**Kick-off memo: single-axis piezo nanopositioning stage**

Our customers in probe microscopy, interferometry and disk-head testing need a small stage that moves a sample or probe along one line by micrometres and holds it there. We will build about 200 a year. It is a premium product: accuracy comes before cost, but the cost must be justified.

**Motion**
- At least 12 µm of closed-loop travel anywhere from 10 to 40 °C.
- Position at the load repeats within 10 nm.
- The load rotates by no more than 5 µrad over the travel.
- First resonance at least 3,000 Hz, unloaded.

**Load and duty**
- 2.5 kg on the horizontal load face, moved as fast as the amplifier allows.
- Full-travel scanning at 50 Hz, 8 hours a day, 250 days a year, for ten years.
- Clean-room air, wiped with alcohol. No lubricant.

**Room**
- At most 70 x 45 x 15 mm. The cable's strain relief may stand out 20 mm further.
- At most 300 g with the plug, without the cable.
- Loads may be wider than the stage and must not touch its fixed part.

**Interfaces**
- Below: a flat base with four M3 screws on 47 x 29 mm.
- Above: four M2 threads on 26 x 18 mm and two 2 mm dowels, 18 mm apart in both directions, on the same centre.
- Controller: -20 to +120 V, 0.15 A at most, through a 2 m cable and a 17W2 D-sub plug (IEC 60807-3) with two coaxial contacts for the position signal.
- Any stage must run on any controller without calibration data being typed in.

**Safety and handling**
- Exposed metal is earthed through the cable.
- A 20 N pull on the cable must not reach the wires.

Processes and suppliers are open.

# The design

## What the numbers ask for

Ten years of scanning is 50 x 3,600 x 8 x 250 x 10 = 3.6 billion cycles, so whatever guides the load must neither wear nor tire. Over the 26 mm between load screws, 5 µrad is only 0.13 µm.

The drive needs more than 12 µm of travel, because warmth shifts its zero. I aim for about 20 µm.

## Guiding without sliding

| Option | At the brief's limits | Verdict |
|---|---|---|
| Crossed rollers | Over 20 µm they rock on one spot for 3.6 billion cycles and fret, and no grease is allowed | out |
| Leaf springs clamped in place | Eight clamped ends that can creep, and clamp bars to house | out |
| Leaves cut in one piece with frame and platform | No joints, no friction | chosen |

Four leaves, two at each end, run from an anchor in the middle of the frame's end to the platform's corners. Each is 0.5 mm thick, 11.7 mm high and 6.7 mm long between slit ends.

- Stiffness: 4 x E h t³/L³ = 4 x 196,000 x 11.7 x 0.125/301 ≈ 3,800 N/mm, or 3.8 N/µm.
- Stress over 21 µm: 3 E t δ/L² ≈ 137 MPa, so ±69 MPa. I expect about twice that beside the tie screws' holes.

Leaves 0.8 mm thick would be four times as stiff and cut the travel to about 16 µm, too little once drift is taken off.

## Pushing directly, not through a lever

A bought 5 x 5 x 20 mm stack grows 24 µm and blocks at 1,000 N, so it has 42 N/µm. With its seats I estimate 32 N/µm. Against the leaves, 24 x 32/(32 + 3.8) ≈ 21 µm arrives.

The alternative is a 10 mm stack with a 2:1 lever. The stack has 83 N/µm, 52 with its seats, but the lever divides that by four, to 13. With a moving mass of about 59 g the resonance is then 2,700 Hz, before the lever's own hinges give. The direct drive has 35.8 N/µm in all and reaches √(35.8e6/0.059)/2π ≈ 3,900 Hz.

## Keeping the stack squeezed

Ceramic must not be pulled. A full sweep takes 1.8 µF x 140 V/0.15 A = 1.7 ms, or 12.5 mm/s. Starting or stopping 2.5 kg at that speed gives v√(km) ≈ 120 N. If start and stop add up, it is 240 N. Repeated reversals in step with the loaded resonance, near 600 Hz, would add up further, so the controller's notch filter is set to that frequency, found by a weak sweep with the load on.

Two M2 tie screws therefore pull the platform onto the stack with 181 N each: 362 N, or 14.5 MPa. At -20 V about 350 N remains. Each screw squeezes 15 disc springs by 0.8 mm, which is two turns, so a tenth of a turn changes only 9 N. One and a half turns would give 272 N, of which only about 232 N is left at worst: 13 N go at -20 V, about 10 N with warmth and 18 N with a tenth of a turn too little on both screws. That is less than the 240 N.

Preloading by the leaves alone would bend them 362/3.8 = 95 µm and leave 620 MPa standing in them. It would also mean turning a screw against a loaded stack. Here the central M10 x 0.5 screw only seats the stack. Domed caps in 118° cones keep bending out of the ceramic, and the 9 mm wide pocket clears the stack however it is turned.

## Warmth eats travel

Over 30 K, 20 mm of frame steel grows 20 x 10.8e-6 x 30 = 6.5 µm, and the ceramic doesn't follow. An austenitic preload screw grows more than the frame and gives back about 2 µm. With the ceramic's slight shrinkage I estimate 5.5 µm of drift, which leaves 15.5 µm. An aluminium body would drift at least 14 µm and miss the target. Aged 17-4PH also has the yield strength for the leaves and stands alcohol.

## Measuring the platform itself

A strain gauge on the stack would miss the growth of frame and seats, nearly 0.2 µm per kelvin. A capacitive pair between frame and platform sees it.

The probe is 5 mm across, and the target 6.4 mm. The gap is 70 µm at rest, 73 µm at -20 V and 52 µm at full stroke. Capacitance is ε₀A/d ≈ 2.5 pF, so 10 nm is about 0.35 fF. The pair lies on the drive axis, so small rotations hardly enter the reading; the load face, 7 mm higher, moves 7 nm unseen for each microradian of pitch. Plates and guard ring are of the body's steel, and the adhesive lies round their stems, not behind the faces.

## Pieces at 200 a year

| Piece | Material | Process and what it asks |
|---|---|---|
| Body | 17-4PH | milled, aged, ground, then wire cut; slits run straight through, each with a 0.9 mm start hole |
| Preload screw | 303 | turned; slot milled |
| End caps (2) | 440C | turned, hardened, dome and flat ground |
| Probe and target plates | 17-4PH, gold over nickel | turned, lapped; a stem to bond by |
| Guard ring | 17-4PH, gold over nickel | turned; window milled for soldering |
| Insulators (2) | alumina | extruded and fired plain tube |
| Cover, lid | 301 | laser cut from 0.4 and 0.3 mm sheet |
| Ferrule | 304 | turned, flats milled, crimped on the cable |
| Memory board | FR4, 1.6 mm | etched and reflowed; fits between the plug's pin rows |

The 0.3 mm slits are up to 12 mm deep, beyond any milling cutter. The wire goes last, so that no later cut loads the leaves.

Bought: stack, disc springs, screws, nuts, earth tag and washer, cable, sleeve, plug and hood.

## Closing it up without touching the motion

The platform stands 0.5 mm above the frame, so wide loads clear it. The cover is screwed to the frame alone, 0.3 mm below platform and leaves. Its screw heads end 0.1 mm above the base. The lid is bonded to the platform alone and lies 0.2 mm below the load face, less its bond line.

## Order of assembly

1. Bond the caps to the stack. Lay it in from below, hold it square with a shim through the window under the lid, and seat it with the preload screw, about 10 µm past touch.
2. Fit the tie screws with their springs, and set each two turns past touch.
3. Bond the target in the platform and the probe in the guard ring, with their faces held parallel.
4. Fit earth tag and ferrule, crimp the cable and solder the leads with the guard drawn back.
5. Close the guard on a 0.07 mm shim and clamp it from below.
6. Solder board and plug, and close the hood.
7. Fit lid and cover, cycle the stage, calibrate it and store the result in the plug.

## Check against the brief

| Target | Verdict |
|---|---|
| 12 µm closed loop, 10 to 40 °C | 15.5 µm estimated, 13.4 µm with a stack 10% short; drift to be tested |
| 10 nm repeatability | to be tested with the controller |
| 5 µrad | missed locally: the pad round a single load screw may tilt about 8 µrad; the platform as a whole is estimated at 1.5 µrad, to be tested. The platform has to be stiffer at the load screws before release, and any added mass lowers the resonance |
| 3,000 Hz | about 3,900 Hz calculated; to be tested |
| 2.5 kg at full speed | the weight, 2.5 x 9.81 = 24.5 N, is within the platform's 30 N rating and puts only about 2 MPa into the upright leaves; single moves met by calculation: 240 N stands against 350 N of preload, of which warmth takes about 10 N and a tenth of a turn too little on both tie screws 18 N, which leaves about 320 N; single moves and the stack's life to be tested at 14.5 MPa; repeated reversals near 600 Hz missed without the controller's notch filter, and to be tested with it, once it is confirmed that every controller has one |
| 3.6 billion cycles | leaves swing by about ±140 MPa and peak near 280 MPa at worst, against a yield near 1,100 MPa; but fatigue governs, and the wire-cut skin weakens them, so their life isn't shown: the stress beside the holes has to be worked out and set against the fatigue strength of wire-cut 17-4PH before release; the life of leaves, stack, seats and disc springs to be tested |
| 70 x 45 x 15 mm, relief 20 mm | met: 60 x 40 x 13.5 mm, relief 14 mm |
| 300 g | met: 240 g |
| Wide loads clear the fixed part | met: 0.5 mm |
| Base, load and plug interfaces | met: holes for four M3 screws on 47 x 29 mm; four M2 threads on 26 x 18 mm and holes for two 2 mm dowels 18 mm apart both ways, on one centre; 2 m cable and 17W2 plug with two coaxial contacts |
| No lubricant, alcohol wiping | no lubricant: met, as no guide slides; wiping: the body is stainless, but the disc springs are only phosphated and lie in open bores, so to be tested; alcohol can also run through the slits to the 120 V stack and the sensor gap, so a seal for them or a rule for wiping has to be settled before release |
| Calibration travels with the stage | provided by the plug's memory; to be tested with the controller |
| Earthing | the 0.34 mm² drain wire alone has 0.1 Ω; continuity to the bonded lid and to the pieces set in thread locker to be tested |
| 20 N cable pull | crimp and the hood's cable clamp to be tested |
| Premium cost | not costed, so not yet justified: stack, body and sensor parts have to be quoted at 200 a year before release |

Weak spots I accept:

- The soft cone in the preload screw beds in under its dome, and each micrometre costs about 4 N of preload. So the stage is cycled before calibration.
- There is no hard stop. About 362 + 4.25 x 70 ≈ 660 N along the travel, against leaves and disc springs, closes the sensor gap.
- The slits are unsealed, which suits only clean air. Alcohol in them is not accepted and stays open, as the table says.
- Replacing the stack means a return to us and a new calibration.

Open points, not yet in the model that follows:

- The stiffer platform holds up release. It has to be worked out where the platform gives beside the load screws, how much steel there brings the 8 µrad below 5, and what resonance the added mass leaves.
- Alcohol can run through the slits to the stack and the sensor gap. A seal for them or a rule for wiping has to be settled before release.

design.py (build123d, millimetres) builds the pieces and their assembly, and ends with product, the parts list, where each made piece names the folder of its shop programs. Its other words: bodies: what moves as one, the first standing still; joins: how the copies of a body hold; joints: a tree, each at 0 in the pose drawn; after: joints that move first; springs: their two ends; cables: drawn only; order: each copy with the way it comes from, and how far; show: about six seconds of the product at work; set: formed after fitting; along: threaded on before the wire is fixed; flexes: a piece that bends as the hinge; carries: the load of its use; yearly: how many are made in a year; spec: the ratings, loads, sizes and flows of such a product; harnesses: wires and cables with their ends, holds and runs, cut to length.

FILE: design.py
"""Single-axis piezo nanopositioning stage: a one-piece flexure body, a preloaded stack and a capacitive sensor."""
from math import cos, radians, sin, sqrt, tan

from build123d import *


# Frame and platform
LENGTH, WIDTH, HEIGHT, FRAME_H, EDGE = 60, 40, 13.5, 13, 0.2
MOUNTS = [(x, y) for x in (-25, 22) for y in (-14.5, 14.5)]  # for ISO 4762 M3 screws
MOUNT_D, MOUNT_SINK, CBORE_D, CBORE_Z = 3.4, 4, 6.8, 8.3
LOAD_HOLES = [(x, y) for x in (-13, 13) for y in (-9, 9)]  # ISO metric M2
M2, M2_CORE, M2_PITCH, M2_SINK = 2, 1.6, 0.4, 2.5
LOAD_THREAD, RUN_OUT = 4.2, 0.7  # depth of the tap's tip, 1 past the full thread, and core hole beyond it
DOWELS, DOWEL_D, DOWEL_DEPTH = [(-9, -9), (9, 9)], 2, 3  # 2 H7, for ISO 2338 pins
DOWEL_CORE = 1.9
POINT = 118  # drill points and cone seats

# Wire-cut slits, by their centre lines; each leaf runs from ANCHOR_Y to LEAF_Y
SLIT, LEAF, START_D = 0.3, 0.5, 0.9
INNER_X, SIDE_Y, ANCHOR_Y, LEAF_Y = 16, 12.2, 2.1, 8.5
OUTER_X = INNER_X + LEAF + SLIT
OUTER_START_X, INNER_START_X = -18, 15
SLITS = [
    *[[(s * INNER_START_X, -LEAF_Y), (s * INNER_X, -LEAF_Y), (s * INNER_X, LEAF_Y)] for s in (-1, 1)],
    *[[(OUTER_START_X, s * ANCHOR_Y), (-OUTER_X, s * ANCHOR_Y), (-OUTER_X, s * SIDE_Y), (OUTER_X, s * SIDE_Y),
       (OUTER_X, s * ANCHOR_Y)] for s in (-1, 1)],
]
LID_X, LID_Y, LID_L, LID_W, LID_T, LID_R, LID_PLAY = -3.7, 6.5, 11, 10.6, 0.3, 1.5, 0.2

# Drive, along x
AXIS_Z = 6.5
RATED_LOAD = 30  # newtons on the platform
TRAVEL = 0.021  # of 24 um free: stack and seats, 32 N/um, work against leaves and springs, 3.8 N/um
TRAVEL_BACK = 0.003
STROKE = [-TRAVEL_BACK, round(TRAVEL - TRAVEL_BACK, 3)]
BORE_D, FINE_PITCH = 10, 0.5  # M10 x 0.5
BORE_DEPTH, BORE_THREAD, NOSE_HOLE = 10, 9.2, 5
STACK, STACK_L, END_PLATE, TERMINAL = 5, 20, 0.5, (16, 0.4, 1.5)
PIEZO = "multilayer piezo stack actuator 5 x 5 x 20, -20 to 120 V, 24 um, 1000 N, 1.8 uF, 0.5 W, epoxy coated, with leads"
CAP_D, CAP_H, DOME_R, SEAT_D, SEAT_X = 5, 2.5, 3, 3.6, 10.5
SCREW_THREAD, NOSE_D, SCREW_L, SLOT_W, SLOT_DEPTH, CHAMFER = 4.5, 4.5, 14, 1.5, 1.5, 0.4
SEAT_DEPTH = SEAT_D / 2 / tan(radians(POINT / 2))
DOME_IN = SEAT_DEPTH + DOME_R - DOME_R / sin(radians(POINT / 2))  # how far a dome enters its cone
STACK_X = SEAT_X + DOME_IN - CAP_H - STACK_L / 2
SCREW_X = STACK_X - STACK_L / 2 - CAP_H + DOME_IN - SCREW_L

# Preload: two packs of single DIN 6796 discs in series, about a third flattened, 181 N each; 14.5 MPa in the stack
TIE_Y, SPRING_BORE = 8.2, 5.2
SPRING_DEPTH, DISC_D, DISC_BORE, DISC_T, DISCS, PACK_L = 12, 5, 2.2, 0.4, 15, 7.45  # rim on the floor, bore under the head
TIE_L, PASS_D, TIE_THREAD_X, TIE_THREAD = 14, 2.5, -14.4, 5  # tapped 2 past the screw's tip
FLOOR_X = SPRING_DEPTH - LENGTH / 2

# Sensor, on the drive axis at the cable end: a guarded probe faces a larger target, 2.6 pF across the gap
PROBE_D, PROBE_T, TARGET_D, TARGET_T, TARGET_FACE, GAP = 5, 1, 6.4, 2, 21, 0.07
GUARD_D, GUARD_L, GUARD_GAP, GUARD_PLAY, GUARD_RIM, WINDOW_W, WINDOW_Y = 7, 8.8, 0.15, 0.02, 1.3, 2.5, 1
BUSH_D, BUSH_BORE, BUSH_L, STEM_SHORT = 4, 2.5, 2.5, 0.3
BOND = 0.05  # the epoxy lies round the stems, so its swelling leaves the gap alone
STEM_D, BUSH_HOLE, BUSH_Z = BUSH_BORE - 2 * BOND, BUSH_D + 2 * BOND, GUARD_RIM + WINDOW_W
BUSH_X, PROBE_FACE = INNER_X - SLIT / 2 - BUSH_L, TARGET_FACE + GAP
PROBE_L, TARGET_L = BUSH_Z + BUSH_L - STEM_SHORT, TARGET_FACE - BUSH_X - STEM_SHORT
SET_SCREW_X, SET_SCREW_L = 28, 2.5
SET_SCREW_Z = AXIS_Z - (GUARD_D - GUARD_PLAY) / 2 - SET_SCREW_L

# Cable entry
CABLE_Y, CABLE_D, BARREL_D, BARREL_L, SLEEVE_L, SLEEVE_T, SLEEVE_TAPER = 7.3, 3.2, 4.8, 9, 14, 0.5, 1.4
SLEEVE_GRIP = 0.045  # shrunk tight, a side
PORT_D, PORT_L, COLLAR_D, COLLAR_L, COLLAR_AF, NECK_D, NECK_L = 5.5, 6, 6.8, 1.5, 6, 4.8, 1.5  # M5.5 x 0.5
FERRULE_BORE, GRIP_D, CRIMP_D, CRIMP_Z, CRIMP_L = 3.5, 2.9, 4.4, 5.5, 3  # the jacket is squeezed to GRIP_D

# Cover
COVER_Z, COVER_T, COVER_PLAY, COVER_HOLE, COVER_SCREW_L, COVER_THREAD = 1, 0.4, 0.3, 2.4, 4, 5.2
COVER_SCREWS = [(x, y) for x in (-14, 14) for y in (-15, 15)]
EARTH, EARTH_Z, TAG_L, TAG_T, WASHER_T = (22.25, -8.3), 4, 4, 0.4, 0.3

# Pockets: x0, y0, x1, y1, corner radius, floor z
NOTCH = (LID_X - LID_L / 2 - LID_PLAY, LID_Y - LID_W / 2 - LID_PLAY, LID_X + LID_L / 2 + LID_PLAY, SIDE_Y + 2, 1.2, FRAME_H)
STACK_WINDOW = (LID_X - 4, 2.2, LID_X + 4, 4.6, 1.1, 9.8)  # for the shim that keeps the stack square
RECESS = [(-19, -18.2, 19, 18.2, 3.5, COVER_Z), (10, -11.8, 26.2, 11.8, 3.5, COVER_Z)]
RELIEF = (-17.4, -13.4, 17.4, 13.4, 3.2, COVER_Z + 0.3)  # keeps platform and leaves off the cover
POCKETS = {  # in the underside
    "stack pocket": (-15, -4.5, SEAT_X, 4.5, 2.2, 10.3),  # between two equal rails; clears the stack however it is turned
    "sensor bay": (18.5, -5.3, 25, 5.3, 2.2, 10.3),
    "earth pocket": (19.5, -10.8, 25, 0, 2.2, EARTH_Z),
    "junction pocket": (19.5, 0, LENGTH / 2 - PORT_L, 10.5, 2.2, 9.5),
}
LEAD_GROOVE = (SEAT_X - 2, -1.2, 20.5, 1.2, 1.1, 2.6)  # under the anchor, clear of the leaves

# Plug, IEC 60807-3 shell B with the 17W2 insert, about the back of its flange with the pins toward +x
FLANGE, PLUG_BACK, JACK_PITCH, JACK_D, JACK_L = (0.8, 53, 12.5), (4, 41.3, 10.7), 47, 2.85, 5
PIN_PITCH, ROW_PITCH, COAX_Y, COAX_L = 2.77, 2.84, 15.1, 12
HOOD_L, HOOD_W, HOOD_H, HOOD_WALL, SHOULDER_L, TAIL_W, GRIP_L, FLANGE_PLAY = 48, 56, 7.5, 1.5, 34, 17, 7, 0.4
HOOD_SCREW_X, HOOD_SCREW_Y, HOOD_SEAT_Z, HOOD_SCREW_L = GRIP_L / 2 - HOOD_L, 5, 3.8, 10
BOARD_L, BOARD_W, BOARD_T, BOARD_X = 18, 23, 1.6, -13.5

CABLE_L, COIL_PLACE, COIL_R, COIL_PITCH, COIL_TURNS = 2000, Location((158, 21), (0, 0, -125)), 68, 3.6, 5
PLUG_PLACE = COIL_PLACE * Location((-24, -21, HOOD_H), (0, 0, -135))
PLUG_WAY = list(PLUG_PLACE.x_axis.direction)
PLUG_REAR = [-v for v in PLUG_WAY]

# Wiring: net, end in the stage, side of the stack or plug, colour
DRIVE = [("HV", "plus", -1, "red"), ("HV_RET", "minus", 1, "black")]
SENSE = [("TARGET", "target", -1, "white"), ("PROBE", "probe", 1, "brown")]
DRIVE_AMPS, COAX_D, EARTH_WIRE = 0.15, 0.5, "AWG22 green-yellow PTFE"
JACKET_IN, JACKET_PAST_CRIMP, LEAD_X, SPLICE_Z = 8, CRIMP_Z + PORT_L, STACK_X - 7.5, 2.6
WINDOW_X = PROBE_FACE + GUARD_RIM + WINDOW_W / 2
CORE_ENDS = {"probe": [WINDOW_X, 0, AXIS_Z - STEM_D / 2], "target": [TARGET_FACE - TARGET_T / 2, 0, AXIS_Z - TARGET_D / 2]}
SCREEN_ENDS = {"probe": [WINDOW_X, 3, AXIS_Z - WINDOW_Y], "target": [PROBE_FACE + 1, 1.8, AXIS_Z - 3]}  # on the guard ring

UP = (Align.CENTER, Align.CENTER, Align.MIN)
DOWN = (Align.CENTER, Align.CENTER, Align.MAX)


def point_length(d):
    return d / 2 / tan(radians(POINT / 2))


def turned(*profile):
    """A solid of revolution about z from (radius, z) corners."""
    with BuildPart() as solid:
        with BuildSketch(Plane.XZ):
            Polygon(*profile, align=None)
        revolve(axis=Axis.Z)
    return solid.part


def blind_hole(d, depth, core, sink=0):
    """A tapped or reamed hole below z = 0, with the drilled core that runs on beyond it."""
    mouth = [(sink / 2, 0), (d / 2, (d - sink) / 2)] if sink else [(d / 2, 0)]
    end = -depth - RUN_OUT
    return turned((0, 0), *mouth, (d / 2, -depth), (core / 2, -depth), (core / 2, end), (0, end - point_length(core)))


def outline(*pockets, inset=0):
    with BuildSketch() as sketch:
        for x0, y0, x1, y1, r, _ in pockets:
            with Locations(((x0 + x1) / 2, (y0 + y1) / 2)):
                RectangleRounded(x1 - x0 - 2 * inset, y1 - y0 - 2 * inset, r - inset)
    return sketch.sketch


def end_plane(x, y, way):
    return Plane((x, y, AXIS_Z), z_dir=(way, 0, 0))


def make_body():
    """Frame, four leaves and platform, in one piece."""
    with BuildPart() as body:
        Box(LENGTH, WIDTH, FRAME_H, align=UP)
        chamfer(body.edges(), EDGE)
        Box(2 * INNER_X, 2 * SIDE_Y, HEIGHT, align=UP)
        for pockets, way in (((NOTCH, STACK_WINDOW), 1), ((*RECESS, RELIEF, *POCKETS.values(), LEAD_GROOVE), -1)):
            for pocket in pockets:
                with BuildSketch(Plane.XY.offset(pocket[-1])):
                    add(outline(pocket))
                extrude(amount=way * HEIGHT, mode=Mode.SUBTRACT)

        # Holes for the base, the load, the cover and the screen's tag
        with Locations(Plane.XY.offset(CBORE_Z)), Locations(*MOUNTS):
            Cylinder(CBORE_D / 2, HEIGHT, align=UP, mode=Mode.SUBTRACT)
            CounterSinkHole(MOUNT_D / 2, MOUNT_SINK / 2, counter_sink_angle=90)
        with Locations(*[(x, y, HEIGHT) for x, y in LOAD_HOLES]):
            add(blind_hole(M2, LOAD_THREAD, M2_CORE, M2_SINK), mode=Mode.SUBTRACT)
        with Locations(*[(x, y, HEIGHT) for x, y in DOWELS]):
            add(blind_hole(DOWEL_D, DOWEL_DEPTH, DOWEL_CORE), mode=Mode.SUBTRACT)
        with Locations(*[(x, y, COVER_Z) for x, y in COVER_SCREWS], (*EARTH, EARTH_Z)):
            add(blind_hole(M2, COVER_THREAD, M2_CORE), rotation=(180, 0, 0), mode=Mode.SUBTRACT)

        # Preload screw's bore, and the stack's seat in line with it
        with Locations(end_plane(-LENGTH / 2, 0, -1)):
            CounterBoreHole(NOSE_HOLE / 2, BORE_D / 2, BORE_DEPTH, LENGTH / 2)
        with Locations(end_plane(SEAT_X + SEAT_DEPTH, 0, 1)):
            Cone(NOSE_HOLE / 2, 0, point_length(NOSE_HOLE), align=DOWN, mode=Mode.SUBTRACT)

        # Spring bores in the frame, tie screw threads in the platform
        for y in (-TIE_Y, TIE_Y):
            with Locations(end_plane(-LENGTH / 2, y, -1)):
                CounterBoreHole(PASS_D / 2, SPRING_BORE / 2, SPRING_DEPTH, LENGTH / 2 + TIE_THREAD_X)
            with Locations(end_plane(TIE_THREAD_X, y, -1)):
                add(blind_hole(M2, TIE_THREAD, M2_CORE), mode=Mode.SUBTRACT)

        # The guard ring's bore, 7 H7, with its set screw, and the target's seat in line with it
        with Locations(end_plane(LENGTH / 2, 0, 1)):
            CounterBoreHole(BUSH_HOLE / 2, GUARD_D / 2, GUARD_L, LENGTH / 2 - BUSH_X)
        with Locations((SET_SCREW_X, 0)):
            Cylinder(M2 / 2, AXIS_Z, align=UP, mode=Mode.SUBTRACT)

        # Cable port
        with Locations(end_plane(LENGTH / 2, CABLE_Y, 1)):
            Hole(PORT_D / 2, PORT_L + 2)

        with BuildSketch():
            for path in SLITS:
                with Locations(path[0]):
                    Circle(START_D / 2)
                for a, b in zip(path, path[1:]):
                    SlotCenterPoint((Vector(a) + Vector(b)) / 2, b, SLIT)
        extrude(amount=HEIGHT, mode=Mode.SUBTRACT)
    return body.part


def make_preload_screw():
    # Its nose passes through the leaves' anchor and seats the stack's rear dome
    with BuildPart() as screw:
        Cylinder(BORE_D / 2, SCREW_THREAD, align=UP)
        chamfer(screw.edges().filter_by(GeomType.CIRCLE), CHAMFER)
        Cylinder(NOSE_D / 2, SCREW_L, align=UP)
        with Locations((0, 0, SCREW_L)):
            Cone(0, SEAT_D / 2, SEAT_DEPTH, align=DOWN, mode=Mode.SUBTRACT)
        Box(BORE_D + 1, SLOT_W, SLOT_DEPTH, align=UP, mode=Mode.SUBTRACT)
    return screw.part


def make_end_cap():
    # The dome keeps bending out of the ceramic
    rim = (CAP_D / 2, CAP_H - DOME_R + sqrt(DOME_R**2 - CAP_D**2 / 4))
    with BuildPart() as cap:
        with BuildSketch(Plane.XZ):
            with BuildLine():
                Polyline((0, CAP_H), (0, 0), (CAP_D / 2, 0), rim)
                RadiusArc((0, CAP_H), rim, DOME_R)
            make_face()
        revolve(axis=Axis.Z)
    return cap.part


def electrode(d, thickness, length):
    """A lapped face on z = 0, and the stem by which it is bonded."""
    with BuildPart() as plate:
        Cylinder(d / 2, thickness, align=UP)
        Cylinder(STEM_D / 2, length, align=UP)
    return plate.part


def make_probe_plate():
    return electrode(PROBE_D, PROBE_T, PROBE_L)


def make_target_plate():
    # Its stem passes freely through the leaves' anchor to the platform
    return electrode(TARGET_D, TARGET_T, TARGET_L)


def make_guard_ring():
    # Its rim lies flush round the probe, at the potential of the probe's screen; it slides in the frame to set the gap
    with BuildPart() as guard:
        Cylinder((GUARD_D - GUARD_PLAY) / 2, GUARD_L, align=UP)
        with Locations(Rot(X=180)):
            CounterBoreHole(BUSH_HOLE / 2, PROBE_D / 2 + GUARD_GAP, BUSH_Z, BUSH_Z + BUSH_L)
        with Locations((0, -WINDOW_Y, GUARD_RIM)):  # the probe's lead is soldered through this window
            Box(GUARD_D, GUARD_D, WINDOW_W, align=(Align.CENTER, Align.MAX, Align.MIN), mode=Mode.SUBTRACT)
    return guard.part


def make_insulator():
    with BuildPart() as insulator:
        Cylinder(BUSH_D / 2, BUSH_L, align=UP)
        Hole(BUSH_BORE / 2)
    return insulator.part


def make_lid():
    with BuildPart() as lid:
        with BuildSketch():
            RectangleRounded(LID_L, LID_W, LID_R)
        extrude(amount=LID_T)
    return lid.part


def make_cover():
    with BuildPart() as cover:
        with BuildSketch():
            add(outline(*RECESS, inset=COVER_PLAY))
            with Locations(*COVER_SCREWS):
                Circle(COVER_HOLE / 2, mode=Mode.SUBTRACT)
        extrude(amount=COVER_T)
    return cover.part


def make_ferrule(crimped=True):
    # Its barrel is crimped on the cable, under the sleeve
    with BuildPart() as ferrule:
        with Locations((0, 0, -NECK_L)):
            Cylinder(PORT_D / 2, PORT_L - NECK_L, align=DOWN)
        Cylinder(NECK_D / 2, NECK_L, align=DOWN)
        Cylinder(BARREL_D / 2, BARREL_L, align=UP)
        rims = ferrule.edges().filter_by(GeomType.CIRCLE).sort_by(Axis.Z)
        chamfer(rims[0], CHAMFER)
        chamfer(rims[-1], EDGE)
        with BuildSketch():
            Circle(COLLAR_D / 2)
            Rectangle(COLLAR_D + 1, COLLAR_AF, mode=Mode.INTERSECT)
        extrude(amount=COLLAR_L)
        with Locations((0, 0, BARREL_L)):
            CounterSinkHole(FERRULE_BORE / 2, FERRULE_BORE / 2 + EDGE, counter_sink_angle=90)
        if crimped:
            with Locations((0, 0, CRIMP_Z)):
                Cylinder(BARREL_D / 2, CRIMP_L, mode=Mode.SUBTRACT)
                Cylinder(CRIMP_D / 2, CRIMP_L)
            Hole(GRIP_D / 2)
    return ferrule.part


def make_memory_board():
    with BuildPart() as board:
        Box(BOARD_L, BOARD_W, BOARD_T, align=UP)
    return board.part


def make_piezo_stack():
    with BuildPart() as stack:
        with Locations((-END_PLATE / 2, 0)):
            Box(STACK_L - END_PLATE, STACK, STACK)
        with GridLocations(0, STACK + TERMINAL[1], 1, 2):
            Box(*TERMINAL)
    return stack.part


def make_piezo_end():
    """The stack's moving end plate."""
    with BuildPart() as end:
        Box(STACK, STACK, END_PLATE, align=DOWN)
    return end.part


def make_spring_pack():
    # Each cone of the zigzag is one disc
    pitch, land = PACK_L / DISCS, 0.2
    with BuildPart() as pack:
        with BuildSketch(Plane.XZ):
            for k in range(DISCS):
                a, b, c, d = [DISC_D / 2, DISC_D / 2 - land, DISC_BORE / 2 + land, DISC_BORE / 2][::(-1) ** k]
                low, high = k * pitch, (k + 1) * pitch
                corners = [(a, low), (b, low), (d, high - DISC_T), (d, high), (c, high), (a, low + DISC_T)]
                Polygon(*corners[::-(-1) ** k], align=None)
        revolve(axis=Axis.Z)
    return pack.part


def make_sleeve():
    inside = [(COLLAR_D / 2, 0), (COLLAR_D / 2, COLLAR_L), (BARREL_D / 2, COLLAR_L + SLEEVE_TAPER),
              (BARREL_D / 2, BARREL_L), (CABLE_D / 2, BARREL_L + SLEEVE_TAPER), (CABLE_D / 2, SLEEVE_L)]
    with BuildPart() as sleeve:
        add(turned((0, 0), *[(r + SLEEVE_T, z) for r, z in inside], (0, SLEEVE_L)))
        fillet(sleeve.edges().filter_by(GeomType.CIRCLE).sort_by(Axis.Z)[1:-1], 1.5)
        add(turned((0, 0), *[(r - SLEEVE_GRIP, z) for r, z in inside[:4]], *inside[4:], (0, SLEEVE_L)), mode=Mode.SUBTRACT)
    return sleeve.part


def make_socket_screw(length, head_d, head_h, key):
    with BuildPart() as screw:
        Cylinder(M2 / 2, length, align=DOWN)
        if head_h:
            Cylinder(head_d / 2, head_h, align=UP)
        with BuildSketch(Plane.XY.offset(head_h)):
            RegularPolygon(key / 2, 6, major_radius=False)
        extrude(amount=-1, mode=Mode.SUBTRACT)
    return screw.part


def make_earth_tag():
    # The drain wire is hooked through its eye and soldered in place
    with BuildPart() as tag:
        with BuildSketch():
            Circle(2.25)
            SlotCenterPoint((0, TAG_L / 2), (0, TAG_L), 2.2)
            Circle(1.1, mode=Mode.SUBTRACT)
            with Locations((0, TAG_L)):
                Circle(0.5, mode=Mode.SUBTRACT)
        extrude(amount=-TAG_T)
    return tag.part


def make_pan_screw(length):
    with BuildPart() as screw:
        Cylinder(2, 1.6, align=UP)
        fillet(screw.edges().sort_by(Axis.Z)[-1], 0.9)
        Cylinder(M2 / 2, length, align=DOWN)
        with BuildSketch(Plane.XY.offset(1.6)):
            Rectangle(2, 0.5)
            Rectangle(0.5, 2)
        extrude(amount=-1, mode=Mode.SUBTRACT)
    return screw.part


def make_lock_washer():
    with BuildPart() as washer:
        with BuildSketch():
            Circle(2.25)
            Circle(1.1, mode=Mode.SUBTRACT)
            with PolarLocations(2.25, 9):
                Rectangle(1, 0.2, mode=Mode.SUBTRACT)
        extrude(amount=WASHER_T)
    return washer.part


def make_hood_nut():
    with BuildPart() as nut:
        with BuildSketch():
            RegularPolygon(2, 6, major_radius=False)
            Circle(M2 / 2, mode=Mode.SUBTRACT)
        extrude(amount=1.6)
    return nut.part


def make_plug():
    pins = [((k - (n - 1) / 2) * PIN_PITCH, s * ROW_PITCH / 2) for n, s in ((8, 1), (7, -1)) for k in range(n)]
    with BuildPart() as plug:
        with BuildSketch(Plane.YZ):
            RectangleRounded(*FLANGE[1:], 1)
            with GridLocations(JACK_PITCH, 0, 2, 1):
                Circle(1.55, mode=Mode.SUBTRACT)
        extrude(amount=FLANGE[0])
        with BuildSketch(Plane.YZ):
            RectangleRounded(*PLUG_BACK[1:], 2.5)
        extrude(amount=-PLUG_BACK[0])
        with BuildSketch(Plane.YZ.offset(FLANGE[0])) as shell:
            Trapezoid(40.8, 9.2, 80)
            fillet(shell.vertices(), 2.9)
            offset(amount=-0.4, mode=Mode.SUBTRACT)
            with Locations(*pins):
                Circle(0.5)
            with GridLocations(2 * COAX_Y, 0, 2, 1):  # size 8 coaxial contacts
                Circle(1.9)
                Circle(1.5, mode=Mode.SUBTRACT)
                Circle(0.5)
        extrude(amount=5.9)
        with BuildSketch(Plane.YZ), GridLocations(2 * COAX_Y, 0, 2, 1):
            Circle(2.5)
        extrude(amount=-COAX_L)
        with BuildSketch(Plane.YZ.offset(-PLUG_BACK[0])):
            with Locations(*pins):
                Circle((ROW_PITCH - BOARD_T) / 2)  # solder tails
        extrude(amount=-3.5)
    return plug.part


def make_hood_half():
    back = (Align.MAX, Align.CENTER)
    with BuildPart() as hood:
        with BuildSketch() as plan:
            with Locations((2, 0)):
                Rectangle(SHOULDER_L + 2, HOOD_W, align=back)
            Rectangle(HOOD_L, TAIL_W, align=back)
            fillet(plan.vertices(), 0.8)
        extrude(amount=HOOD_H)
        chamfer(hood.edges().group_by(Axis.Z)[-1], 0.5)
        with BuildSketch():
            Rectangle(SHOULDER_L - HOOD_WALL, PLUG_BACK[1] + 0.8, align=back)
            Rectangle(HOOD_L - GRIP_L, TAIL_W - 2 * HOOD_WALL, align=back)
        extrude(amount=HOOD_H - HOOD_WALL, mode=Mode.SUBTRACT)
        front = (Align.MIN, Align.CENTER, Align.CENTER)
        Box(*[size + FLANGE_PLAY for size in FLANGE], align=front, mode=Mode.SUBTRACT)
        Box(2, FLANGE[1] + FLANGE_PLAY, FLANGE[2] - 1.5, align=front, mode=Mode.SUBTRACT)  # lips on the long sides only
        with BuildSketch(Plane.YZ):
            Circle(GRIP_D / 2)
            with GridLocations(JACK_PITCH, 0, 2, 1):
                Circle(1.1)
        extrude(amount=-HOOD_L, mode=Mode.SUBTRACT)
        with BuildSketch(*[Plane.YZ.offset(HOOD_SCREW_X + s * (GRIP_L + CRIMP_L) / 2) for s in (-1, 1)]):
            Circle(CABLE_D / 2 + 0.2)  # leaves a rib that grips the jacket
        extrude(amount=GRIP_L / 2, both=True, mode=Mode.SUBTRACT)
        with BuildSketch(Plane.YZ):  # the jackscrews slide back while the plug is pushed home
            with GridLocations(JACK_PITCH, 0, 2, 1):
                Circle(JACK_D / 2 + 0.2)
        extrude(amount=-JACK_L, mode=Mode.SUBTRACT)
        with BuildSketch(Plane.XY.offset(HOOD_SEAT_Z)):
            with Locations((HOOD_SCREW_X, HOOD_SCREW_Y)):
                Circle(2.2)
            with Locations((HOOD_SCREW_X, -HOOD_SCREW_Y)):
                RegularPolygon(2.05, 6, major_radius=False)
        extrude(amount=HOOD_H, mode=Mode.SUBTRACT)
        with Locations((HOOD_SCREW_X, HOOD_SCREW_Y), (HOOD_SCREW_X, -HOOD_SCREW_Y)):
            Hole(COVER_HOLE / 2)
    return hood.part


def make_jackscrew():
    with BuildPart() as screw:
        Cylinder(JACK_D / 2, JACK_L, align=UP)  # 4-40 UNC
        Cylinder(1, SHOULDER_L, align=DOWN)  # under the thread's root, so the hood keeps it captive
        with BuildSketch(Plane.XY.offset(-SHOULDER_L)):
            Circle(3)
            with PolarLocations(3.2, 12):
                Circle(0.5, mode=Mode.SUBTRACT)
        extrude(amount=-12)
    return screw.part


def along_x(x, y, way=1, z=AXIS_Z):
    """Puts a piece's z along +x or -x, with its y upright."""
    return Plane((x, y, z), x_dir=(0, way, 0), z_dir=(way, 0, 0)).location


def in_plug(x, y=0, z=0):
    return list((PLUG_PLACE * Pos(x, y, z)).position)


def on_coil(angle):
    r = COIL_R - COIL_PITCH * angle / 360
    return list((COIL_PLACE * Pos(r * cos(radians(angle)), r * sin(radians(angle)), CABLE_D / 2)).position)


CABLE_WAY = [[53, 6, 4.8], [62, 3, 2.3], [80, -8, CABLE_D / 2], *[on_coil(angle) for angle in range(0, 360 * COIL_TURNS + 1, 15)],
             in_plug(-72.5, 30, -5.9), in_plug(-74, 22, -5.9), in_plug(-72, 13.5, -5), in_plug(-67, 6.5, -3), in_plug(-60, 1.5, -1)]

if __name__ == "__main__":
    cap, pack, insulator = make_end_cap(), make_spring_pack(), make_insulator()
    tie, cover_screw = make_socket_screw(TIE_L, 3.8, 2, 1.5), make_socket_screw(COVER_SCREW_L, 4, 0.5, 1.3)
    hood, hood_screw, nut, jackscrew = make_hood_half(), make_pan_screw(HOOD_SCREW_L), make_hood_nut(), make_jackscrew()
    halves = [PLUG_PLACE * Rot(X=180), PLUG_PLACE]
    assembly = Compound(children=[
        Location() * make_body(),  # Body-1
        Location((STACK_X, 0, AXIS_Z)) * make_piezo_stack(),  # Piezo stack-1
        along_x(STACK_X + STACK_L / 2, 0) * make_piezo_end(),  # Piezo end-1
        *[along_x(STACK_X + s * STACK_L / 2, 0, s) * cap for s in (-1, 1)],  # End cap
        along_x(SCREW_X, 0) * make_preload_screw(),  # Preload screw-1
        *[along_x(FLOOR_X, s * TIE_Y, -1) * pack for s in (-1, 1)],  # Spring pack
        *[along_x(FLOOR_X - PACK_L, s * TIE_Y, -1) * tie for s in (-1, 1)],  # Tie screw
        along_x(PROBE_FACE, 0) * make_guard_ring(),  # Guard ring-1
        along_x(PROBE_FACE, 0) * make_probe_plate(),  # Probe plate-1
        along_x(TARGET_FACE, 0, -1) * make_target_plate(),  # Target plate-1
        *[along_x(x, 0) * insulator for x in (PROBE_FACE + BUSH_Z, BUSH_X)],  # Insulator
        Location((SET_SCREW_X, 0, SET_SCREW_Z), (180, 0, 0)) * make_socket_screw(SET_SCREW_L, M2, 0, 0.9),  # Set screw-1
        Location((LID_X, LID_Y, FRAME_H)) * make_lid(),  # Lid-1
        along_x(LENGTH / 2, CABLE_Y) * make_ferrule(),  # Ferrule-1
        along_x(LENGTH / 2, CABLE_Y) * make_sleeve(),  # Sleeve-1
        Location((*EARTH, EARTH_Z)) * make_earth_tag(),  # Earth tag-1
        Location((*EARTH, EARTH_Z - TAG_T), (180, 0, 0)) * make_lock_washer(),  # Lock washer-1
        Location((*EARTH, EARTH_Z - TAG_T - WASHER_T), (180, 0, 0)) * make_pan_screw(COVER_SCREW_L),  # Earth screw-1
        Location((0, 0, COVER_Z - COVER_T)) * make_cover(),  # Cover-1
        *[Location((x, y, COVER_Z - COVER_T), (180, 0, 0)) * cover_screw for x, y in COVER_SCREWS],  # Cover screw
        PLUG_PLACE * make_plug(),  # Plug-1
        PLUG_PLACE * Pos(BOARD_X, 0, -BOARD_T / 2) * make_memory_board(),  # Memory board-1
        *[half * hood for half in halves],  # Hood half
        *[half * along_x(0, JACK_PITCH / 2, z=0) * jackscrew for half in halves],  # Jackscrew
        *[half * Pos(HOOD_SCREW_X, HOOD_SCREW_Y, HOOD_SEAT_Z) * hood_screw for half in halves],  # Hood screw
        *[half * Pos(HOOD_SCREW_X, -HOOD_SCREW_Y, HOOD_SEAT_Z) * nut for half in halves],  # Hood nut
    ])

product = {
    "name": "Single-axis piezo nanopositioning stage",
    "yearly": 200,
    "pieces": {
        "Body": {"folder": "body", "material": "stainless steel 17-4PH", "finish": "stainless steel", "threads": [
            {"male": False, "d": BORE_D, "pitch": FINE_PITCH, "from": [-LENGTH / 2, 0, AXIS_Z], "to": [BORE_THREAD - LENGTH / 2, 0, AXIS_Z]},
            {"male": False, "d": PORT_D, "pitch": FINE_PITCH, "from": [LENGTH / 2, CABLE_Y, AXIS_Z], "to": [LENGTH / 2 - PORT_L, CABLE_Y, AXIS_Z]}]},
        "Preload screw": {"folder": "preload_screw", "material": "stainless steel 303", "finish": "stainless steel", "threads": [
            {"male": True, "d": BORE_D, "pitch": FINE_PITCH, "from": [0, 0, 0], "to": [0, 0, SCREW_THREAD]}]},
        "Ferrule": {"folder": "ferrule", "material": "stainless steel 304", "finish": "stainless steel", "set": True, "threads": [
            {"male": True, "d": PORT_D, "pitch": FINE_PITCH, "from": [0, 0, -NECK_L], "to": [0, 0, -PORT_L]}]},
        "End cap": {"folder": "end_cap", "material": "stainless steel 440C", "finish": "stainless steel"},
        # Plates and guard are of the body's steel, so that the gap keeps its size as they warm
        "Probe plate": {"folder": "probe_plate", "material": "stainless steel 17-4PH", "finish": "gold"},
        "Target plate": {"folder": "target_plate", "material": "stainless steel 17-4PH", "finish": "gold"},
        "Guard ring": {"folder": "guard_ring", "material": "stainless steel 17-4PH", "finish": "gold"},
        "Insulator": {"folder": "insulator", "material": "ceramic Al2O3", "finish": "white ceramic"},
        "Lid": {"folder": "lid", "material": "stainless spring steel 301", "finish": "stainless steel"},
        "Cover": {"folder": "cover", "material": "stainless spring steel 301", "finish": "stainless steel"},
        "Memory board": {"folder": "memory_board", "material": "FR4", "finish": "green plastic"},
        "Piezo stack": {"bought": PIEZO, "material": "ceramic PZT", "finish": "#3f6b4a paint", "grams": 4},
        "Piezo end": {"bought": PIEZO, "material": "ceramic PZT", "finish": "white ceramic", "grams": 0.1},
        "Spring pack": {"bought": "disc spring stack, 15 discs DIN 6796, 5 x 2.2 x 0.4, single in series, phosphated, free length 8.25, 181 N at 7.45",
                        "material": "spring steel", "finish": "blackened steel", "grams": 0.7},
        "Sleeve": {"bought": "heat-shrink sleeve 9/3, polyolefin", "material": "LDPE", "finish": "black plastic", "grams": 0.2},
        "Tie screw": {"bought": f"ISO4762 M2x{TIE_L}", "finish": "stainless steel"},
        "Set screw": {"bought": f"ISO4026 M2x{SET_SCREW_L}", "finish": "stainless steel"},
        "Cover screw": {"bought": f"ultra-low head socket screw M2x{COVER_SCREW_L}", "finish": "stainless steel", "grams": 0.1, "threads": [
            {"male": True, "d": M2, "pitch": M2_PITCH, "from": [0, 0, 0], "to": [0, 0, -COVER_SCREW_L]}]},
        "Earth tag": {"bought": "solder tag, hole 2.2, tinned", "material": "brass C260", "finish": "tin", "grams": 0.06},
        "Earth screw": {"bought": f"ISO7045 M2x{COVER_SCREW_L}", "finish": "stainless steel"},
        "Lock washer": {"bought": "serrated lock washer DIN 6798 A 2.2", "finish": "stainless steel", "grams": 0.03},
        "Plug": {"bought": "D-sub 17W2 plug, solder tails, two coaxial contacts, 250 V", "finish": "zinc steel", "grams": 15},
        "Hood half": {"bought": "D-sub hood, shell B, metallised ABS", "material": "ABS", "finish": "grey plastic", "grams": 7},
        "Jackscrew": {"bought": "D-sub captive thumbscrew 4-40 UNC", "finish": "zinc steel", "grams": 3},
        "Hood screw": {"bought": f"ISO7045 M2x{HOOD_SCREW_L}"},
        "Hood nut": {"bought": "ISO4032 M2"},
    },
    "bodies": {"frame": ["Body-1"],
               "platform": ["Piezo end-1", "End cap-2", "Insulator-2", "Target plate-1", "Tie screw-1", "Tie screw-2", "Lid-1"]},
    "joins": [
        ["End cap-1", "Piezo stack-1", "glue"], ["End cap-2", "Piezo end-1", "glue"],
        ["Insulator-1", "Guard ring-1", "glue"], ["Insulator-1", "Probe plate-1", "glue"],
        ["Insulator-2", "Body-1", "glue"], ["Insulator-2", "Target plate-1", "glue"],
        # Thread locker; the tie screws carry it as a dry coat, so that none gets into the slits
        *[[screw, "Body-1", "glue"] for screw in ("Preload screw-1", "Tie screw-1", "Tie screw-2", "Set screw-1", "Ferrule-1")],
        *[[f"Cover screw-{n}", "Body-1", "glue"] for n in (1, 2, 3, 4)],  # weak thread locker
        ["Lid-1", "Body-1", "glue"], ["Memory board-1", "Plug-1", "solder"],
        ["Sleeve-1", "Ferrule-1", "press"],  # shrunk on with hot air
    ],
    "joints": [{"name": "travel", "type": "slide", "on": "frame", "moves": "platform", "at": [SEAT_X, 0, AXIS_Z],
                "axis": [1, 0, 0], "range": STROKE, "flexes": "Body-1"}],
    "springs": [{"copy": f"Spring pack-{n}", "from": ["frame", [FLOOR_X, y, AXIS_Z]], "to": ["platform", [FLOOR_X - PACK_L, y, AXIS_Z]]}
                for n, y in ((1, -TIE_Y), (2, TIE_Y))],
    "order": [
        {"put": ["Body-1"]},
        {"group": "actuator", "steps": [
            {"put": ["Piezo stack-1", "Piezo end-1"]},
            {"put": ["End cap-1"], "from": [-1, 0, 0], "travel": 5},
            {"put": ["End cap-2"], "from": [1, 0, 0], "travel": 5}]},
        {"put": ["@actuator"], "path": [[-0.8, 0, 0], [0, 0, -15]]},
        # The screw only seats the domes, about 10 um past touch, so nothing turns on the loaded stack.
        {"put": ["Preload screw-1"], "from": [-1, 0, 0], "travel": 20},
        # Each tie is set by itself, two turns past touch; a tenth of a turn is 9 N, and three and a half more would flatten the pack.
        *[step for n in (1, 2) for step in (
            {"group": f"tie {n}", "steps": [{"put": [f"Tie screw-{n}"]}, {"put": [f"Spring pack-{n}"], "from": [1, 0, 0], "travel": 16}]},
            {"put": [f"@tie {n}"], "from": [-1, 0, 0], "travel": 22})],
        {"put": ["Insulator-2"], "from": [1, 0, 0], "travel": 20},
        {"put": ["Target plate-1"], "from": [1, 0, 0], "travel": 20},
        # Guard and probe cure face down on a flat, and the target cures wedged against them, so all are parallel. The leads are
        # soldered and washed with the guard drawn back; it is then closed on a shim from below, and clamped.
        {"group": "probe", "steps": [
            {"put": ["Guard ring-1"]},
            {"put": ["Insulator-1"], "from": [-1, 0, 0], "travel": 10},
            {"put": ["Probe plate-1"], "from": [-1, 0, 0], "travel": 10}]},
        {"put": ["@probe"], "from": [1, 0, 0], "travel": 12},
        {"put": ["Set screw-1", "Earth tag-1"], "from": [0, 0, -1], "travel": 12},
        {"put": ["Lock washer-1"], "from": [0, 0, -1], "travel": 12},
        {"put": ["Earth screw-1"], "from": [0, 0, -1], "travel": 12},
        {"put": ["Ferrule-1"], "from": [1, 0, 0], "travel": 10},
        {"group": "connector", "steps": [
            {"put": ["Plug-1"]},
            {"put": ["Memory board-1", "Jackscrew-1", "Jackscrew-2"], "from": PLUG_REAR, "travel": 10}]},
        {"put": ["@connector"], "from": [0, 0, 1], "travel": 20},
        {"put": ["Sleeve-1"], "from": [1, 0, 0], "travel": 10},  # it waits on the cable, unshrunk, until the crimp is made
        {"put": ["Hood half-1"], "from": [0, 0, -1], "travel": 15},
        {"put": ["Hood half-2"], "from": [0, 0, 1], "travel": 15},
        {"put": ["Hood nut-1"], "from": [0, 0, -1], "travel": 10},
        {"put": ["Hood nut-2", "Hood screw-2"], "from": [0, 0, 1], "travel": 16},
        {"put": ["Hood screw-1"], "from": [0, 0, -1], "travel": 16},
        {"put": ["Lid-1"], "from": [0, 0, 1], "travel": 5},
        {"put": ["Cover-1"], "from": [0, 0, -1], "travel": 10},
        {"put": [f"Cover screw-{n}" for n in (1, 2, 3, 4)], "from": [0, 0, -1], "travel": 10},
    ],
    "harnesses": [{
        "name": "Stage cable", "after": "@connector",
        "ends": {
            "board": {"board": "Memory board-1", "ref": "J2", "out": [*PLUG_REAR[:2], 1]},
            "outer": {"by": "strip", "at": in_plug(HOOD_SCREW_X + JACKET_IN), "along": PLUG_WAY},
            "inner": {"by": "strip", "at": [LENGTH / 2 + CRIMP_Z - JACKET_PAST_CRIMP, CABLE_Y, AXIS_Z], "along": [-1, 0, 0]},
            **{f"{end} splice": {"by": "splice", "at": [0, side * 1.5, SPLICE_Z], "along": [-1, 0, 0]} for _, end, side, _ in DRIVE},
            **{end: {"on": "Piezo stack-1", "by": "lead", "at": [LEAD_X, side * (STACK / 2 + TERMINAL[1]), AXIS_Z - TERMINAL[2] / 2],
                     "out": [0.7, 0, -0.7]} for _, end, side, _ in DRIVE},
            **{f"{end} contact": {"on": "Plug-1", "by": "solder", "at": in_plug(-COAX_L, side * COAX_Y), "out": PLUG_REAR, "pitch": 1}
               for _, end, side, _ in SENSE},
            **{end: {"on": f"{end.title()} plate-1", "by": "solder", "at": at, "out": [-0.1, 1, -0.7], "pins": {"1": at, "2": SCREEN_ENDS[end]}}
               for end, at in CORE_ENDS.items()},
            "earth": {"on": "Earth tag-1", "by": "solder", "at": [EARTH[0], EARTH[1] + TAG_L, EARTH_Z - TAG_T], "out": [0, 0.8, -0.6]},
            "shell": {"on": "Plug-1", "by": "solder", "at": in_plug(-PLUG_BACK[0], 0, 4.8), "out": PLUG_REAR}},
        "holds": {
            "crimp": {"by": "Ferrule-1", "at": [LENGTH / 2 + CRIMP_Z, CABLE_Y, AXIS_Z], "along": [1, 0, 0]},
            "dab": {"by": "glue", "on": "Body-1", "at": [20.2, 5.5, 3.3], "along": [0, -0.8, -0.6]},
            "fork": {"at": [SEAT_X + 2, 0, LEAD_GROOVE[5] - 0.8], "along": [-1, 0, 0]},
            "clamp": {"by": "Hood half-1", "at": in_plug(HOOD_SCREW_X), "along": PLUG_WAY, "after": "Hood half-2"}},
        "runs": [
            ["inner", JACKET_PAST_CRIMP, "crimp"],
            {"via": ["crimp", CABLE_L, *CABLE_WAY, "clamp"], "dressed": True},
            ["clamp", JACKET_IN, "outer", 19, "board"],
            ["outer", 33, "shell"],
            *[["outer", 31, f"{end} contact"] for end in CORE_ENDS],
            ["inner", 7, "dab", 12, [19, 0.5, 1.8], "fork"],
            *[["fork", 13, f"{end} splice", 10.5, end] for _, end, _, _ in DRIVE],
            ["inner", 11, [21.5, 6.5, 4.5], [22.3, 3.5, 2.8], "probe"],
            ["inner", 11, "target"],
            ["inner", 16, [22, 1, 2], "earth"]],
        "cables": [
            # Braid and drain wire are the protective earth, 0.04 ohm from the body to the plug's shell
            {"kind": "white 4x0.03 screened cable, two cores coaxial, with drain", "d": CABLE_D, "colour": "white", "from": "outer", "to": "inner",
             "cores": [*[[net, net, net, colour, DRIVE_AMPS] for net, _, _, colour in DRIVE],
                       *[[core, core, core, colour, 0.001] for net, _, _, colour in SENSE for core in (net, f"{net}_SCREEN")],
                       ["PE", "PE", "PE", "green-yellow 0.34 mm2", 0]]},
            # The tails are the cable's own cores, so each coaxial screen runs unbroken from its contact to the guard ring
            *[{"kind": "micro coax", "d": COAX_D, "colour": colour, "from": a, "to": b,
               "cores": [[net, net, "1", colour, 0.001], [f"{net}_SCREEN", f"{net}_SCREEN", "2", "screen", 0.001]]}
              for net, end, _, colour in SENSE for a, b in (("inner", end), ("outer", f"{end} contact"))]],
        "wires": [
            *[[net, a, b, f"AWG32 {colour} PTFE", DRIVE_AMPS] for pin, (net, end, _, colour) in enumerate(DRIVE, 1)
              for a, b in ((f"board.{pin}", f"outer.{net}"), (f"inner.{net}", f"{end} splice.1"), (f"{end} splice.1", f"{end}.1"))],
            *[["PE", a, b, EARTH_WIRE] for a, b in (("inner.PE", "earth.1"), ("outer.PE", "shell.1"), ("outer.PE", "board.3"))]],
    }],
    "show": [{"move": {"travel": place}, "seconds": 1.5} for place in (STROKE[1], *STROKE, 0)],
    "carries": [{"on": ["Body-1"], "newtons": RATED_LOAD}],
    "spec": {
        "mates": [["Body-1", "flat base, four M3 screws on 47 x 29", [0, 0, 0], [0, 0, -1]],
                  ["Body-1", "M2", [*LOAD_HOLES[0], HEIGHT], [0, 0, 1]],
                  ["Plug-1", "D-sub 17W2", in_plug(FLANGE[0]), PLUG_WAY]],
        "work": [{"drive": "travel", "by": "motor", "out": "travel", "travel": TRAVEL, "newtons": RATED_LOAD, "rated": 1000}],
        "loads": [{"on": "Body-1", "newtons": RATED_LOAD, "way": [0, 0, -1], "at": [0, 0, HEIGHT]}],
        "volts": 120, "watts": 0.5, "range_c": [10, 40], "grams": 240, "vacuum": [], "wetted": [], "meets": [],
    },
}
